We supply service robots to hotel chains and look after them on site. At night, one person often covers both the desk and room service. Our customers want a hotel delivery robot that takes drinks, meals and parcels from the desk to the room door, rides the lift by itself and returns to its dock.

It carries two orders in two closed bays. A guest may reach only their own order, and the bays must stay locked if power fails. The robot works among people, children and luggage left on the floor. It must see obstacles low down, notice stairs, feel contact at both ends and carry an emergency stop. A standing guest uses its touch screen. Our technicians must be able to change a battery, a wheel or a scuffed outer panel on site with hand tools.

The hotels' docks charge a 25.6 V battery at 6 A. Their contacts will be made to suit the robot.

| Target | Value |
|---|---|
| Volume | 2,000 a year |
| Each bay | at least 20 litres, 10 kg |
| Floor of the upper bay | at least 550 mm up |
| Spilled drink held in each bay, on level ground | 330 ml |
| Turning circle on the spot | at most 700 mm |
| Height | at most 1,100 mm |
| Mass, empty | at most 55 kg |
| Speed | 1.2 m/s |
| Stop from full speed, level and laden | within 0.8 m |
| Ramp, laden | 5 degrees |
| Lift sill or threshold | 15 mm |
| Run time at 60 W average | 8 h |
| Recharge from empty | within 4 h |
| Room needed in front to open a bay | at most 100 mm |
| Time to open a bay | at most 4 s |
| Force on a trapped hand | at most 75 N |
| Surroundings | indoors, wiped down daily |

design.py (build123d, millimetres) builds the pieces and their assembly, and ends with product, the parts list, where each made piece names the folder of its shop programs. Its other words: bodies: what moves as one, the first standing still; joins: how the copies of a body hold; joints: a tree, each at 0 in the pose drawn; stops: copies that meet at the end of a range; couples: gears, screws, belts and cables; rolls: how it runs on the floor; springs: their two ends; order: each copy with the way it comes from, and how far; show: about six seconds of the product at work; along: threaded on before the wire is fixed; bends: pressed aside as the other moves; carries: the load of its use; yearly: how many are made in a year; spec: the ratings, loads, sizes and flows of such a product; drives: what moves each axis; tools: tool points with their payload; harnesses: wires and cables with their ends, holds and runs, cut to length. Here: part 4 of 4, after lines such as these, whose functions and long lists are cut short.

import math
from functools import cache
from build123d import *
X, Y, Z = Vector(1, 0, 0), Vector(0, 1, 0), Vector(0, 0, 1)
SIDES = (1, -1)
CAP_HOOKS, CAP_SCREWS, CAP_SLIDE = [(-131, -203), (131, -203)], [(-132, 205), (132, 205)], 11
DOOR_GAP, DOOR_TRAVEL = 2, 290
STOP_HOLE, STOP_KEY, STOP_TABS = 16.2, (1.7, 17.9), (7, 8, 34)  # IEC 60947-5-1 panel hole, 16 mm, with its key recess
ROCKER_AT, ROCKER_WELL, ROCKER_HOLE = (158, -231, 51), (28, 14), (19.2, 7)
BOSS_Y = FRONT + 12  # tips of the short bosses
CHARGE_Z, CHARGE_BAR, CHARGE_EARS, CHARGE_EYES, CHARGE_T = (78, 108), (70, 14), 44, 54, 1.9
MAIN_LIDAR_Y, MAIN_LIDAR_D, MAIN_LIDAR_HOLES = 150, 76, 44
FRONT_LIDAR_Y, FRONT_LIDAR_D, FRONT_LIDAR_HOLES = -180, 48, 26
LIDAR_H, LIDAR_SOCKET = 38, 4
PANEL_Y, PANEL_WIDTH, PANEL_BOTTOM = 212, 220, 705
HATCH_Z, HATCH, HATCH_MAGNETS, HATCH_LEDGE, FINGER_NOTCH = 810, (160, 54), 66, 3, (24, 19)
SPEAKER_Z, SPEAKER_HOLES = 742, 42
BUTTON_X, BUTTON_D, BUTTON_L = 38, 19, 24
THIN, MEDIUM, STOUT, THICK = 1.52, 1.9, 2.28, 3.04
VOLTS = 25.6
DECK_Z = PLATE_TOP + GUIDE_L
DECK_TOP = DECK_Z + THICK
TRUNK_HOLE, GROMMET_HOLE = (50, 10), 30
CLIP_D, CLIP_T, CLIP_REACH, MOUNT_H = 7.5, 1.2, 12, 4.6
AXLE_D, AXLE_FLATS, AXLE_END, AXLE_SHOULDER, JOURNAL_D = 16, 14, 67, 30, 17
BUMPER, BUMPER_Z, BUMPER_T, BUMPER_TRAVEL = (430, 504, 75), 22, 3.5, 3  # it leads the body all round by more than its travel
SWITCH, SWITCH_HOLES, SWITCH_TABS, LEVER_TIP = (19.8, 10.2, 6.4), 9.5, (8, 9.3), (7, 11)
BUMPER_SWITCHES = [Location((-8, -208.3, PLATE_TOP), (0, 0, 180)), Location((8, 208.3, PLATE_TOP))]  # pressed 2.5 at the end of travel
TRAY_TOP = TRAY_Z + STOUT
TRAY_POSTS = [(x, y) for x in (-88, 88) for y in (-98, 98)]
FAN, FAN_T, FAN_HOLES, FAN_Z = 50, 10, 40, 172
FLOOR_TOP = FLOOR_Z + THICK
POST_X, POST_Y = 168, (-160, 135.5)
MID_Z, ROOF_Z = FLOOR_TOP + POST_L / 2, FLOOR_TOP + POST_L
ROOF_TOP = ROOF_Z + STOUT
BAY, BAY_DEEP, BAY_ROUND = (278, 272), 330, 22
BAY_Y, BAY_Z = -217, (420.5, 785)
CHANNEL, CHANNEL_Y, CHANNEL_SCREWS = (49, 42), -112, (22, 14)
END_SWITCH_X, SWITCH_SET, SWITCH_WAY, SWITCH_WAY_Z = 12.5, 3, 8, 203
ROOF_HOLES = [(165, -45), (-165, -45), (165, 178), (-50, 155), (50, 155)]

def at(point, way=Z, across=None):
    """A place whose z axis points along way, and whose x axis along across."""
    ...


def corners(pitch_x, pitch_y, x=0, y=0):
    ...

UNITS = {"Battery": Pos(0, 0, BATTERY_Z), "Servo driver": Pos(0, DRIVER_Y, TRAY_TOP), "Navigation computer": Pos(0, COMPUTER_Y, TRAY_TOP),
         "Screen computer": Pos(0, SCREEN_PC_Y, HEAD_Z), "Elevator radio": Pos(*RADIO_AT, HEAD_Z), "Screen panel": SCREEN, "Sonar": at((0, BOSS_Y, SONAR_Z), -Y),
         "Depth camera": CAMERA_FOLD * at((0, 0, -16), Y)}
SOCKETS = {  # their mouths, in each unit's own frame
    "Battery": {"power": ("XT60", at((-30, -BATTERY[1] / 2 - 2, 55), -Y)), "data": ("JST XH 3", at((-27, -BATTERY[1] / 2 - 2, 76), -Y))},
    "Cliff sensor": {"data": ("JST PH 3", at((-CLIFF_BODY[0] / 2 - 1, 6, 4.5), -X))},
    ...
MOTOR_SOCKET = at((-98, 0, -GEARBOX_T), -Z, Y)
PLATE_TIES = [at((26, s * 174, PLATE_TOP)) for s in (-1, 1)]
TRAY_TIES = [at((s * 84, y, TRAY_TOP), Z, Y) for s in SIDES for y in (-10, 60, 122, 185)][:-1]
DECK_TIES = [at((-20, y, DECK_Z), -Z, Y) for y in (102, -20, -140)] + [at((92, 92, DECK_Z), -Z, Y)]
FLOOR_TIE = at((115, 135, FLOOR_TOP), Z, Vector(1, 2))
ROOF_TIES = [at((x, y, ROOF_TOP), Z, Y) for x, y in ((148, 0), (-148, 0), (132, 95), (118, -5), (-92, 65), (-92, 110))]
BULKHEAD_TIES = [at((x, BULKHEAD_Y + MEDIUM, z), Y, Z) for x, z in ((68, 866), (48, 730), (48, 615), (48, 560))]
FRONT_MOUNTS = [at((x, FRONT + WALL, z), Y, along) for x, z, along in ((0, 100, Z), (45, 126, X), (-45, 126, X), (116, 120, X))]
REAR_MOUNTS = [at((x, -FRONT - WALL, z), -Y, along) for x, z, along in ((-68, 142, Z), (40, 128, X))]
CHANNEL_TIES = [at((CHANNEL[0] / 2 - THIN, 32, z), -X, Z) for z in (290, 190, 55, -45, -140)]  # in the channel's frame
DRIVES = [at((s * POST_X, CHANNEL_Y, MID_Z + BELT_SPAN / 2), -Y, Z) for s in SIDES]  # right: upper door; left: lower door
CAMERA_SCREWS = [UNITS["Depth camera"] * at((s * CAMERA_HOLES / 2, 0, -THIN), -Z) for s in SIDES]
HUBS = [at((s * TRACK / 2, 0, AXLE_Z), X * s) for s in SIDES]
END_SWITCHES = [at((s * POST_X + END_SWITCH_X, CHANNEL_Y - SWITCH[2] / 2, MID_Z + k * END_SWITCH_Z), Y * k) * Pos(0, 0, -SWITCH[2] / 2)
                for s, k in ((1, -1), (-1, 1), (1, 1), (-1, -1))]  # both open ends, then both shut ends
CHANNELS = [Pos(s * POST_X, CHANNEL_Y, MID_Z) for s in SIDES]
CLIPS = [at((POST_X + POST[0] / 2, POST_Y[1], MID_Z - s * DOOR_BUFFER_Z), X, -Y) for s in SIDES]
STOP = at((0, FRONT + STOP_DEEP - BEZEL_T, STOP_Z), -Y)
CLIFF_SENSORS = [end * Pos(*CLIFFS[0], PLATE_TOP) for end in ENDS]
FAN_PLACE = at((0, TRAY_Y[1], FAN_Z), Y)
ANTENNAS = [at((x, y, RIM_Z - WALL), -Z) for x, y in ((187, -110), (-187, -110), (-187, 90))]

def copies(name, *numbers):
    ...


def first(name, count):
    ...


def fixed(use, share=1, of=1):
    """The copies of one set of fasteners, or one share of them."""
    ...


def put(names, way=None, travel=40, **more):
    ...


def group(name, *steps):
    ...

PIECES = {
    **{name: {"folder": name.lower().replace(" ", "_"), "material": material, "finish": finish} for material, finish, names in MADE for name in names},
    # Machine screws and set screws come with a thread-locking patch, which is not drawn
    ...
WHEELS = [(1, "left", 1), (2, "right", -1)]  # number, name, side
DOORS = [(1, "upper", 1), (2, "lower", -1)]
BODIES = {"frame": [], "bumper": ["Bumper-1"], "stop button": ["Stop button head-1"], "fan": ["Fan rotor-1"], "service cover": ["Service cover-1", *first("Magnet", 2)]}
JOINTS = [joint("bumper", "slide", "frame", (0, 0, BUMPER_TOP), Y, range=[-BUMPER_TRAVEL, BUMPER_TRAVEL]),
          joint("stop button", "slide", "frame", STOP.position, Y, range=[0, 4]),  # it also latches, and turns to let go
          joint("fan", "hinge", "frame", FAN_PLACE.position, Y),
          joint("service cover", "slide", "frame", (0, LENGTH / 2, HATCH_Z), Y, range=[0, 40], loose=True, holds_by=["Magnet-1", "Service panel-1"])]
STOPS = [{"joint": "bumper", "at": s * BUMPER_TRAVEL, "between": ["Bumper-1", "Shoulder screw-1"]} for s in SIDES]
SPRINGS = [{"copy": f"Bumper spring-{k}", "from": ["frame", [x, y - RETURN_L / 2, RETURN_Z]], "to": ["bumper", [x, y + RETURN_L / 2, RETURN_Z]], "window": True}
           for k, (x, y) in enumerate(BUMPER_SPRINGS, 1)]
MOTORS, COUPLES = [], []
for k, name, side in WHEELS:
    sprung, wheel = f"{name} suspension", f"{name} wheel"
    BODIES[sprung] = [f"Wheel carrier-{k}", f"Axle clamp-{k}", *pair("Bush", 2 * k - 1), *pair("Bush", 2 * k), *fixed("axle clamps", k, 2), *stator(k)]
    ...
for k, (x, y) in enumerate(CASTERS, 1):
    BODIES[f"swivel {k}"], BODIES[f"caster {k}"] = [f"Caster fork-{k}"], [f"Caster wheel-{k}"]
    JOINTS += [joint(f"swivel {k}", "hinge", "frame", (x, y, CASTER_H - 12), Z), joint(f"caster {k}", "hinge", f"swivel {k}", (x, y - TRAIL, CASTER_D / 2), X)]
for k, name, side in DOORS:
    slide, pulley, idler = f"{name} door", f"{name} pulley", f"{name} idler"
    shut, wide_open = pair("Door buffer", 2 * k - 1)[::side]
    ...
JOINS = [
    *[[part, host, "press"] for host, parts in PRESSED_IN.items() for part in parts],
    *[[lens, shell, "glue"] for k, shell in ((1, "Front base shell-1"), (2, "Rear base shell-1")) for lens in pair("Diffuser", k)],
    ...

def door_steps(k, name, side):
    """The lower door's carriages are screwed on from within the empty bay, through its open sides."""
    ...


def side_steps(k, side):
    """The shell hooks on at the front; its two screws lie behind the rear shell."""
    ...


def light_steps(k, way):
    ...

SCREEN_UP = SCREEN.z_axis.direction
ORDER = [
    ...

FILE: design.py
    *door_steps(*DOORS[0]), *[put(f"Set screw-{k}", X * side) for k, _, side in DOORS],
    *side_steps(1, 1), *side_steps(2, -1),
    group("cap", put("Top cap-1"), put("Screen tape-1", SCREEN_UP), put(["Screen glass-1", "Screen panel-1"], SCREEN_UP),
          put(first("Antenna", 3) + fixed("cap hooks"), -Z, 60)),
    put("@cap", path=[[0, CAP_SLIDE, 0], [0, 0, 60]]), put(fixed("cap"), -Z),
    group("service panel", put("Service panel-1"), put(fixed("panel nuts") + fixed("speaker nuts"), -Y),
          put(["Depth camera-1", "Speaker-1", "Debug port-1", *first("Push button", 2)], Y, 50),
          put(fixed("camera"), CAMERA_SCREWS[0].z_axis.direction), put(first("Panel nut", 3), -Y, 50), put(fixed("speaker"), Y)),
    put("@service panel", path=[[0, 0, -12], [0, 80, 0]]), put(fixed("service panel"), -Z),
    group("rear shell", put("Rear shell-1"), put("Camera window-1", Y)), put("@rear shell", Y, 90), put(fixed("rear shell"), Y, 50),
    group("service cover", put("Service cover-1"), put(first("Magnet", 2), -Y)), put("@service cover", Y),
    group("front skirt", put("Front base shell-1"), put(first("Tie mount", 4), Y, 250), *light_steps(1, Y),
          put("Sonar-1", Y, 250), put(fixed("sonar"), Y, 250), put("Main switch-1", -Y),
          put("Stop bezel-1", -Y), put(["Stop button body-1", "Stop button head-1"], -Y, 70), put("Stop button nut-1", Y, 250)),
    put("@front skirt", -Y, 260),
    group("rear skirt", put("Rear base shell-1"), put(copies("Tie mount", 5, 6), -Y, 250), *light_steps(2, -Y),
          put(first("Charging bar", 2), -Y, 250), put(fixed("charging bars"), -Y, 250)),
    put("@rear skirt", Y, 260),
    *[put(fixed("base shells")[k:k + 4:2] + fixed("base shells")[5 - k::2], X * s) for k, s in enumerate(SIDES)],
]


# ---------------------------------------------------------------- wiring
# Rails
#   VBUS    25.6 V   battery, 20 A fuse for AWG12 leads. The dock charges it with 6 A through a 7.5 A fuse and two blocking diodes, so a flat or
#                    switched-off robot charges too, and the bars are dead off the dock
#   VDRIVE  25.6 V   drive relay, 30 A DC: to the servo driver, 7 A at rated torque and top speed, 24 A for 2 s on a sill. It closes only after a
#                    10 ohm precharge, and the controller reads the rail to find a welded contact. One contact of the stop button makes the driver
#                    brake and a moving door back off; the other breaks the relays' coils, which a capacitor holds for the 1 s that this takes
#   VDOOR   25.6 V   from VDRIVE, 3 A fuse: the two door bridges, limited to 0.7 A each. While the release button is held, it feeds them from VSW
#   VSW     25.6 V   5 A fuse and main switch: a 12 V 3 A converter on the base board and one on the head board
#   +12V    base: navigation computer and lidars, 1.5 A on a 3 A fuse; corner lights, fan and stop circuit, 0.5 A on a 1 A fuse
#           head: screen computer and bay lights, 1.5 A on a 2.5 A fuse
#   +5V     sonar, cliff sensors and the stop button's second contact, 1 A; +3V3: controllers, door encoders and radio, 0.5 A
# Devices
#   hub motors, their Hall sensors and encoders: servo driver, "Left wheel" and "Right wheel"; its supply "Drive power"; CAN and quick stop "Drive control".
#   The driver is set to 7.3 A a motor, and 21 A for 2 s. Two relays on the base board short the windings after a stop and whenever power fails
#   door motors, encoders and end switches: head board, "Upper door" and "Lower door"; the worms hold the doors, so there are no brakes
#   stop button, main switch, sonar, front lights: base board, "Front skirt"; dock bars, rear lights: "Rear feed" and "Rear skirt"
#   fan, rear bumper switch and cliff sensor, navigation computer: base board, "Tray"; the front ones: "Front bumper"; lidars: navigation computer
#   the pack's charge and temperature: CAN, "Battery data"
#   screen, depth camera, speaker, debug port: screen computer; wake and release buttons: head board, "Service panel"

def door_pins(door):
    return [f"{door}_M1", f"{door}_M2", "+3V3", "GND", f"{door}_A", f"{door}_B", f"{door}_SHUT", "GND", f"{door}_OPEN", "GND"]


LAMP = ["+12V_OUT", "RETURN"]
PINS = {
    "battery": ["GND", "BAT"],
    "battery data": ["CANH", "CANL", "GND"],
    "drive power": ["GND", "VDRIVE"],
    "drive control": ["CANH", "CANL", "RUN", "GND"],
    "front skirt": ["FUSED", "VSW", "+12V_OUT", "COIL", "+5V", "RUN", *LAMP, *LAMP, "+5V", "TRIG", "ECHO", "GND"],
    "rear skirt": ["DOCK", "GND", *LAMP, *LAMP],
    "front bumper": ["FRONT_BUMP", "GND", "FRONT_CLIFF", "GND", "+5V"],
    "tray": ["+12V_NAV", "GND", "CANH", "CANL", "+12V_OUT", "FAN_LOW", "REAR_BUMP", "GND", "REAR_CLIFF", "GND", "+5V"],
    "trunk": ["VSW", "GND", "VDOOR", "GND", "CANH", "CANL"],
    "upper door": door_pins("UPPER"),
    "lower door": door_pins("LOWER"),
    "bays": ["+12V_OUT", "BAY1_LOW", "+12V_OUT", "BAY2_LOW"],
    "buttons": ["WAKE", "GND", "RELEASE_FEED", "RELEASE"],
    "radio": ["+3V3", "GND", "RADIO_TX", "RADIO_RX", "NRST"],
    "screen computer": ["+12V_OUT", "GND", "TX", "RX"],
    **{f"{name} phases": [f"{name.upper()}_{phase}" for phase in "UVW"] for _, name, _ in WHEELS},
    "hub sensors": ["HUB_5V", "GND", "HALL_U", "HALL_V", "HALL_W", "ENC_A", "ENC_B", "HUB_TEMP"],
    "lidar": ["LIDAR_5V", "GND", "LIDAR_TX", "LIDAR_RX"],
    "speaker": ["SPEAKER_P", "SPEAKER_N"],
}
POWER = ("BAT", "DOCK", "FUSED", "VDOOR", "VDRIVE", "VSW")
COLOURS = ["pink", "brown", "yellow", "green", "blue", "white", "violet", "grey"]


def wires(plug, start, *shares):
    """A plug's pins in turn, shared out as (end, count, size, amps), with the end's first pin after that if it isn't 1."""
    result = []
    for end, count, size, amps, *pin in shares:
        for k in range(count):
            n = len(result)
            net = PINS[plug][n]
            colour = "black" if net == "GND" else "red" if net in POWER else "orange" if net[0] == "+" else COLOURS[n % len(COLOURS)]
            result.append([net + ">RETURN" * net.startswith("BAY"), f"{start}.{n + 1}", f"{end}.{k + (pin or [1])[0]}", f"{size} {colour}", amps])
    return result


def xyz(vector):
    return [round(value, 2) for value in vector]


def header(board, ref, **more):
    return {"board": board if board[-1].isdigit() else f"{board} board-1", "ref": ref, **more}


def terminal(copy, by, place, **more):
    return {"on": copy, "by": by, "at": xyz(place.position), "out": xyz(place.z_axis.direction), "row": xyz(place.x_axis.direction), **more}


def socket(unit, name, **more):
    plug, place = SOCKETS[unit][name]
    return terminal(f"{unit}-1", plug, UNITS[unit] * place, **more)


def cliff_socket(k):
    plug, place = SOCKETS["Cliff sensor"]["data"]
    return terminal(f"Cliff sensor-{k}", plug, CLIFF_SENSORS[k - 1] * place)


def switch_tabs(k):
    return terminal(f"Microswitch-{k}", "solder", (BUMPER_SWITCHES + END_SWITCHES)[k - 1] * at((0, -SWITCH_TABS[1], SWITCH[2] / 2), -Y), pitch=2 * SWITCH_TABS[0])


def tie(copy, place, d, **more):
    return {"tie": copy, "at": xyz((place * Pos(0, 0, d / 2 + 0.2)).position), "along": xyz(place.x_axis.direction), **more}


def ties(copy, places, d, **more):
    return {f"t{k}": tie(copy, place, d, **more) for k, place in enumerate(places, 1)}


def mounted(places, start, sizes):
    return {f"h{k + 1}": tie(f"Tie mount-{start + k}", place * Pos(0, 0, MOUNT_H), d) for k, (place, d) in enumerate(zip(places, sizes))}


def harness(name, after, ends, runs, holds=None, **contents):
    return {"name": name, "after": after, "ends": ends, "holds": holds or {}, "runs": runs, **contents}


def ready_made(kind, d, start, end, amps=0.1):
    return {"kind": kind, "d": d, "from": start, "to": end, "amps": amps}


TRAY_DONE, DECK_DONE, TOWER_DONE, BAYS_DONE = (fixed(use)[0] for use in ("board tray", "deck", "tower", "liners"))
REAR_PLUG = at((-68, 182, TRAY_TOP + 7), Y)
HARNESSES = [
    harness("Battery", TRAY_DONE, {"board": header("Base", "J1"), "pack": socket("Battery", "power")},
            [["board", 155, [-40, -150, 192], [-36, -165, 150], [-30, -163, 100], "pack"]], wires=wires("battery", "board", ("pack", 2, "AWG12 silicone", 17))),
    harness("Battery data", TRAY_DONE, {"board": header("Base", "J9"), "pack": socket("Battery", "data")},
            [{"via": ["board", 95, [-20, -150, 168], [-20, -157, 140], "pack"], "cover": "twisted"}], wires=wires("battery data", "board", ("pack", 3, "AWG26", 0.05))),
    harness("Drive power", TRAY_DONE, {"board": header("Base", "J2", keyed="the other gender than the battery's"), "driver": socket("Servo driver", "power")},
            [["board", 85, [-38, -5, 193], "driver"]], wires=wires("drive power", "board", ("driver", 2, "AWG12 silicone", 14))),
    harness("Drive control", TRAY_DONE, {"board": header("Base", "J7"), "driver": socket("Servo driver", "control")},
            [{"via": ["board", 70, [-4, 0, 180], "driver"], "cover": "twisted"}], wires=wires("drive control", "board", ("driver", 4, "AWG26", 0.05))),
    harness("Front bumper", TRAY_DONE, {"board": header("Base", "J5"), "switch": switch_tabs(1), "cliff": cliff_socket(1)},
            [["board", 175, [38, -148, 166], [46, -162, 110], [46, -172, 47], "t1", 50, "switch"], ["t1", 50, [10, -180, 41], [7, -193, 42], "cliff"]],
            ties("Bottom plate-1", PLATE_TIES[:1], 2.6),
            wires=wires("front bumper", "board", ("switch", 2, "AWG26", 0.01), ("cliff", 3, "AWG26", 0.02))),
    harness("Tray", TRAY_DONE,
            {"board": header("Base", "J6"), "computer": socket("Navigation computer", "power"), "switch": switch_tabs(2), "cliff": cliff_socket(2),
             "fan": terminal("Fan frame-1", "lead", FAN_PLACE * at((FAN / 2, 12, FAN_T / 2), X))},
            [{"via": ["board", 90, [58, -48, 176], [80, -32, 148], "t1", 75, "t2", 70, [82, 98, 145], "t3"], "cover": "twisted"}, ["t3", 40, "computer"], ["t3", 65, "t4"],
             ["t4", 80, [60, 208, 155], "fan"], ["t4", 165, [66, 206, 140], [48, 205, 100], [46, 178, 47], "plate", 36, "switch"],
             ["plate", 65, [2, 178, 39], [-6, 194, 40], "cliff"]],
            ties("Board tray-1", TRAY_TIES[:4], 4.4) | {"plate": tie("Bottom plate-1", PLATE_TIES[1], 2.6)},
            wires=wires("tray", "board", ("computer", 2, "AWG22", 1.5), ("computer", 2, "AWG26", 0.05, 3), ("fan", 2, "AWG26", 0.1), ("switch", 2, "AWG26", 0.01),
                        ("cliff", 3, "AWG26", 0.02))),
    harness("Rear feed", TRAY_DONE, {"board": header("Base", "J3"), "plug": terminal("Board tray-1", "Mini-Fit 2x3", REAR_PLUG * Rot(180, 0, 0), mates="Rear skirt.plug")},
            [["board", 160, [-10, -72, 182], [-52, -60, 184], [-76, -36, 152], "t1", 75, "t2", 70, [-82, 98, 146], "t3", 54, "plug"]], ties("Board tray-1", TRAY_TIES[4:], 5.6),
            wires=wires("rear skirt", "board", ("plug", 2, "AWG18", 6), ("plug", 4, "AWG22", 0.06, 3))),
    harness("Main lidar", fixed("lidars")[0],
            {"computer": socket("Navigation computer", "main lidar", keyed="by length", after=DECK_DONE),
             "lidar": terminal("Main lidar-1", "JST PH 4", at((0, MAIN_LIDAR_Y, DECK_TOP - LIDAR_SOCKET), -Z))},
            [["computer", 120, [-72, 166, 166], [-50, 162, 184], [-10, 152, 183], "lidar"]], wires=wires("lidar", "computer", ("lidar", 4, "AWG26", 0.4))),
    harness("Front lidar", DECK_DONE,
            {"computer": socket("Navigation computer", "front lidar", keyed="by length"),
             "lidar": terminal("Front lidar-1", "JST PH 4", at((0, FRONT_LIDAR_Y, DECK_TOP - LIDAR_SOCKET), -Z))},
            [["computer", 110, [-72, 144, 166], [-48, 136, 186], "t1", 125, "t2", 123, "t3", 60, [-8, -168, 187], "lidar"]], ties("Deck-1", DECK_TIES[:3], 2.4),
            wires=wires("lidar", "computer", ("lidar", 4, "AWG26", 0.2))),
    harness("Trunk", TOWER_DONE,
            {"base": header("Base", "J8"), "head": header("Head", "J1"), "navigation": socket("Navigation computer", "network"), "screen": socket("Screen computer", "network")},
            [["base", 70, [36, -16, 177], [48, 2, 176], "fork"], ["navigation", 110, [100, 152, 166], [93, 122, 194], "deck", 145, [95, 55, 188], [88, 20, 168], [60, 10, 174], "fork"],
             {"via": ["fork", 220, [*TRUNK_HOLE, FLOOR_TOP], [60, 36, 274], [95, 95, 262], "floor", 230, [150, 180, 275], [180, 165, 340], "c1", 343, "c2", 290,
                      [*ROOF_HOLES[2], ROOF_Z - 20], [*ROOF_HOLES[2], ROOF_TOP + 4], [158, 155, 950], [140, 120, 934], "roof"], "cover": "braid"},
             ["roof", 115, [105, 68, 945], [68, 78, 966], "head"], ["roof", 105, [124, 40, 929], "patch", 75, [108, -38, 936], "screen"]],
            {"fork": {"at": [*TRUNK_HOLE, DECK_Z - 8], "along": list(Z)}, "floor": tie("Floor plate-1", FLOOR_TIE, 7.4), "roof": tie("Roof plate-1", ROOF_TIES[2], 7.4),
             "deck": tie("Deck-1", DECK_TIES[3], 3.8), "patch": tie("Roof plate-1", ROOF_TIES[3], 3.8),
             **{f"c{k}": {"by": f"Cable clip-{k}", "at": xyz((clip * Pos(-CLIP_REACH, 0, CLIP_D / 2 + CLIP_T)).position), "along": list(Z)} for k, clip in enumerate(CLIPS, 1)}},
            wires=wires("trunk", "base", ("head", 4, "AWG20", 1.5)),
            cables=[ready_made("Cat6 slim patch cable", 3.8, "navigation", "screen"),
                    {"kind": "2x0.14 twisted pair", "d": 2.4, "from": "base", "to": "head", "cores": [["CANH", "5", "5", "yellow", 0.05], ["CANL", "6", "6", "green", 0.05]]}]),
    harness("Screen computer", TOWER_DONE, {"board": header("Head", "J7"), "computer": socket("Screen computer", "power")},
            [["board", 75, [12, 0, 968], "computer"]], wires=wires("screen computer", "board", ("computer", 2, "AWG22", 1.4), ("computer", 2, "AWG26", 0.01, 3))),
    harness("Radio", TOWER_DONE, {"board": header("Head", "J6"), "radio": socket("Elevator radio", "data")},
            [["board", 135, [-35, 24, 962], [-110, 44, 964], "radio"]], wires=wires("radio", "board", ("radio", 5, "AWG26", 0.12))),
    harness("Screen", TOWER_DONE, {"computer": socket("Screen computer", "screen"), "screen": socket("Screen panel", "data")},
            [["computer", 165, [112, -84, 945], [120, -66, 968], [80, -48, 978], "screen"]], cables=[ready_made("USB cable", 3.6, "computer", "screen", 0.8)]),
    *[harness(f"Antenna {k}", "@cap", {"unit": socket(unit, name, exit=list(way)), "antenna": terminal(f"Antenna-{k}", "lead", antenna * at((0, 0, 2), -way))},
              [["unit", length, xyz(antenna.position + (-20 * way.X, -30, -28)), "antenna"]], cables=[ready_made("coax", 1.13, "unit", "antenna")])
      for antenna, (k, unit, name, way, length) in zip(ANTENNAS, ((1, "Screen computer", "wi-fi", X, 200), (2, "Screen computer", "4G", -X, 200), (3, "Elevator radio", "aerial", -X, 100)))],
    harness("Bay lights", TOWER_DONE, {"board": header("Head", "J4"), "lower": header("Bay board-1", "J1", after=BAYS_DONE), "upper": header("Bay board-2", "J1", after=BAYS_DONE)},
            [["board", 155, [44, 118, 954], [*ROOF_HOLES[4], ROOF_TOP + 8], [*ROOF_HOLES[4], ROOF_Z - 8], [64, 135, 892], "t1", 145, "t2", 120, "t3", 57, "t4", 90, [25, 146, 530], "lower"],
             ["t1", 120, [50, 138, 845], [15, 148, 880], "upper"]], ties("Bulkhead-1", BULKHEAD_TIES, 2.4),
            wires=wires("bays", "board", ("lower", 2, "AWG26", 0.04), ("upper", 2, "AWG26", 0.04))),
    harness("Service panel", TOWER_DONE,
            {"board": header("Head", "J5"), "usb1": socket("Screen computer", "camera"), "usb2": socket("Screen computer", "debug"), "audio": socket("Screen computer", "speaker"),
             "camera": terminal("Depth camera-1", "USB-C", UNITS["Depth camera"] * Rot(180, 0, 0)), "port": terminal("Debug port-1", "USB-C", at((0, PANEL_Y - BUTTON_L, HATCH_Z), -Y)),
             "speaker": terminal("Speaker-1", "spade 2.8", at((0, PANEL_Y - 14, SPEAKER_Z + 23)), pitch=6),
             **{name: terminal(f"Push button-{k}", "spade 2.8", at((s * BUTTON_X, PANEL_Y - BUTTON_L - 7, HATCH_Z), -Y), pitch=9.5) for k, name, s in ((1, "wake", 1), (2, "release", -1))}},
            [["usb1", 135, [-102, -30, 938], "t1"], ["usb2", 170, [-112, -55, 938], [-108, 0, 934], "t1"], ["audio", 145, [-45, -15, 954], [-88, 10, 936], "t1"], ["t1", 46, "t2"],
             ["board", 75, [-70, 76, 956], [-86, 92, 940], "t2"], ["t2", 115, [-80, 140, 942], [-58, 152, 944], [*ROOF_HOLES[3], ROOF_Z], "fork"],
             ["fork", 135, [-36, 146, 870], [-14, 138, 886], [-2, 158, 902], "camera"], ["fork", 150, [-52, 150, 850], [-34, 140, 822], [-8, 142, 810], "port"],
             ["fork", 175, [-62, 165, 820], [-24, 190, 790], "speaker"], ["fork", 160, [-20, 150, 845], [30, 145, 830], "wake"], ["fork", 120, [-56, 148, 822], "release"]],
            ties("Roof plate-1", ROOF_TIES[4:], 7) | {"fork": {"at": [*ROOF_HOLES[3], ROOF_Z - 24], "along": list(Z)}},
            wires=wires("buttons", "board", ("wake", 2, "AWG24", 0.01), ("release", 2, "AWG24", 0.7)) + wires("speaker", "audio", ("speaker", 2, "AWG24", 1.1)),
            cables=[ready_made("USB cable", 3.6, "usb1", "camera", 0.5), ready_made("USB cable", 3, "usb2", "port", 0.5)]),
    harness("Front skirt", "Stop button nut-1",
            {"board": header("Base", "J4", after="@front skirt"), "right": header("Light board-1", "J1"), "left": header("Light board-2", "J1"),
             "main": terminal("Main switch-1", "solder", at(Vector(ROCKER_AT) + (0, 15, 1.8)), pitch=7), "sonar": socket("Sonar", "data"),
             "stop": terminal("Stop button body-1", "solder", STOP * at((0, 0, -STOP_TABS[2]), -Z),
                              pins={str(k): xyz((STOP * Pos(x, y, -STOP_TABS[2])).position) for k, (x, y) in enumerate(corners(*STOP_TABS[:2]), 1)})},
            [{"via": ["board", 220, [8, -148, 180], [20, -163, 150], [16, -180, 90], [4, -215, 68], "h1"], "cover": "braid"}, ["h1", 60, "h2"], ["h1", 60, "h3"],
             ["h2", 115, [70, -222, 140], [76, -192, 172], "right"], ["h2", 130, [62, -220, 138], [40, -188, 160], [6, -182, 163], "stop"], ["h2", 80, "h4", 95, [156, -220, 90], "main"],
             ["h3", 105, [-70, -222, 136], [-76, -192, 156], "left"], ["h3", 145, [-62, -222, 150], [-36, -208, 188], [-6, -208, 193], "sonar"]],
            mounted(FRONT_MOUNTS, 1, (6.2, 4.8, 3, 3.5)),
            wires=wires("front skirt", "board", ("main", 2, "AWG20", 2.5), ("stop", 4, "AWG24", 0.15), ("right", 2, "AWG26", 0.06), ("left", 2, "AWG26", 0.06), ("sonar", 4, "AWG26", 0.02))),
    harness("Rear skirt", fixed("charging bars")[0],
            {"plug": terminal("Board tray-1", "Mini-Fit 2x3", REAR_PLUG, mates="Rear feed.plug", after="@rear skirt"),
             "left": header("Light board-3", "J1"), "right": header("Light board-4", "J1"),
             **{name: terminal(f"Charging bar-{k}", "solder", at((-CHARGE_EYES, -BOSS_Y - CHARGE_T, CHARGE_Z[k - 1]), -Y)) for k, name in ((1, "minus"), (2, "plus"))}},
            [["plug", 120, [-60, 208, 158], [-52, 218, 186], [-62, 233, 172], "h1"], ["h1", 60, [-66, 220, 114], "plus"], ["h1", 90, [-68, 218, 88], "minus"],
             ["h1", 130, [-84, 222, 118], [-98, 192, 150], "left"], ["h1", 130, [-50, 226, 122], "h2", 120, [72, 222, 134], [76, 194, 166], "right"]],
            mounted(REAR_MOUNTS, 5, (5.5, 3.1)),
            wires=wires("rear skirt", "plug", ("plus", 1, "AWG18", 6), ("minus", 1, "AWG18", 6), ("left", 2, "AWG22", 0.06), ("right", 2, "AWG22", 0.06))),
]
for k, name, s in WHEELS:
    HARNESSES.append(harness(
        f"{name.capitalize()} wheel", TRAY_DONE,
        {"hub": terminal(f"Hub axle-{k}", "lead", HUBS[k - 1] * at((0, 0, -AXLE_END), -Z), pitch=0.5),
         "phases": socket("Servo driver", f"{name} phases", keyed="by side and length"), "sensors": socket("Servo driver", f"{name} sensors", keyed="by side and length"),
         "brake": header("Base", f"J{9 + k}", keyed="by side and length")},
        [{"via": ["hub", 150, [76 * s, -10, 78], [74 * s, -48, 60], [86 * s, -86, 72], "post", 170, [84 * s, -68, 140], [84 * s, -46, 182], "fork"], "cover": "sleeve"},
         ["fork", 65, [56 * s, 44, 190], "phases"], ["fork", 90, [58 * s, 66, 184], "sensors"], ["phases", 105, [26 * s, 44, 192], [16 * s, 8, 188], "brake"]],
        {"post": tie(f"Tray standoff-{2 + s}", Pos(*TRAY_POSTS[1 + s]) * at((0, 3.5, 98), Y, Z), 7.4), "fork": {"at": [76 * s, 15, 188], "along": list(Y)}},
        wires=wires(f"{name} phases", "phases", ("hub", 3, "AWG16 silicone", 7.3)) + wires(f"{name} phases", "phases", ("brake", 3, "AWG16 silicone", 4))
        + wires("hub sensors", "sensors", ("hub", 8, "AWG28 silicone", 0.02, 4))))
for k, name, s in DOORS:
    x, high, low = s * POST_X + END_SWITCH_X, MID_Z + SWITCH_WAY_Z, MID_Z - SWITCH_WAY_Z
    top, bottom = ("shut", "open")[::s]
    HARNESSES.append(harness(
        f"{name.capitalize()} door", TOWER_DONE,
        {"board": header("Head", f"J{k + 1}", keyed="by side and length"), "open": switch_tabs(k + 2), "shut": switch_tabs(k + 4),
         "motor": terminal(f"Door motor-{k}", "JST PH 6", DRIVES[k - 1] * Pos(0, 0, -THIN) * MOTOR_SOCKET)},
        [{"via": ["board", 125, [72 * s, 42, 956], [130 * s, 26, 940], "roof", 130, [156 * s, -36, 938], [*ROOF_HOLES[k - 1], ROOF_Z], [s * POST_X + 14, -70, 900], "t1",
                  110, [s * POST_X + 20, -70, 825], "t2"], "cover": "tape"},
         ["t2", 65, [s * POST_X + 12, -62, 750], "motor"],
         ["t2", 95, [s * POST_X + 21, -94, 762], [x + 5, -103, high], [x, CHANNEL_Y - 3, high], top],
         ["t2", 140, "t3", 102, "t4", 97, "t5", 110, [x + 3, -98, low], [x, CHANNEL_Y - 3, low], bottom]],
        ties(f"Drive channel-{k}", [CHANNELS[k - 1] * place for place in CHANNEL_TIES], 4) | {"roof": tie("Roof plate-1", ROOF_TIES[k - 1], 4)},
        wires=wires(f"{name} door", "board", ("motor", 2, "AWG24", 0.8), ("motor", 4, "AWG26", 0.02, 3), ("shut", 2, "AWG26", 0.01), ("open", 2, "AWG26", 0.01))))

product = {
    "name": "Hotel delivery robot",
    "yearly": 2000,
    "pieces": PIECES,
    "bodies": BODIES,
    "joins": JOINS,
    "joints": JOINTS,
    "stops": STOPS,
    "couples": COUPLES,
    "springs": SPRINGS,
    "bends": [["Switch lever-1", "Bumper-1"], ["Switch lever-2", "Bumper-1"], ["Switch lever-3", "Belt pad-1"], ["Switch lever-4", "Belt pad-2"]],
    "drives": MOTORS,
    "tools": [{"on": f"Bay liner-{k}", "at": [0, BAY_Y + BAY_DEEP / 2, z - 60], "payload_kg": 10} for k, z in enumerate(BAY_Z, 1)],
    "carries": [{"on": [liner], "newtons": 100} for liner in first("Bay liner", 2)],
    # It travels with the depth camera and the main lidar ahead and the doors trailing, takes sills so, and turns on the spot; it backs at 0.3 m/s at most
    "rolls": {"along": [0, 1, 0], "wheels": [[f"{name} wheel", f"Tyre-{k}"] for k, name, _ in WHEELS] + [[f"caster {k}", f"Caster wheel-{k}"] for k in (1, 2, 3, 4)]},
    "order": ORDER,
    "harnesses": HARNESSES,
    "show": [{"move": {"roll": 600}, "seconds": 1.5}, {"light": True, "seconds": 0.3},
             {"move": {"upper door": DOOR_TRAVEL}, "seconds": 1.2}, {"move": {"upper door": 0}, "seconds": 1},
             {"move": {"lower door": DOOR_TRAVEL}, "seconds": 1.2}, {"move": {"lower door": 0}, "seconds": 1},
             {"move": {"roll": 1200}, "seconds": 1.5}],
    "spec": {"size": [*BUMPER[:2], 1000], "grams": 50000, "volts": VOLTS, "watts": 60, "run_hours": 8},
}
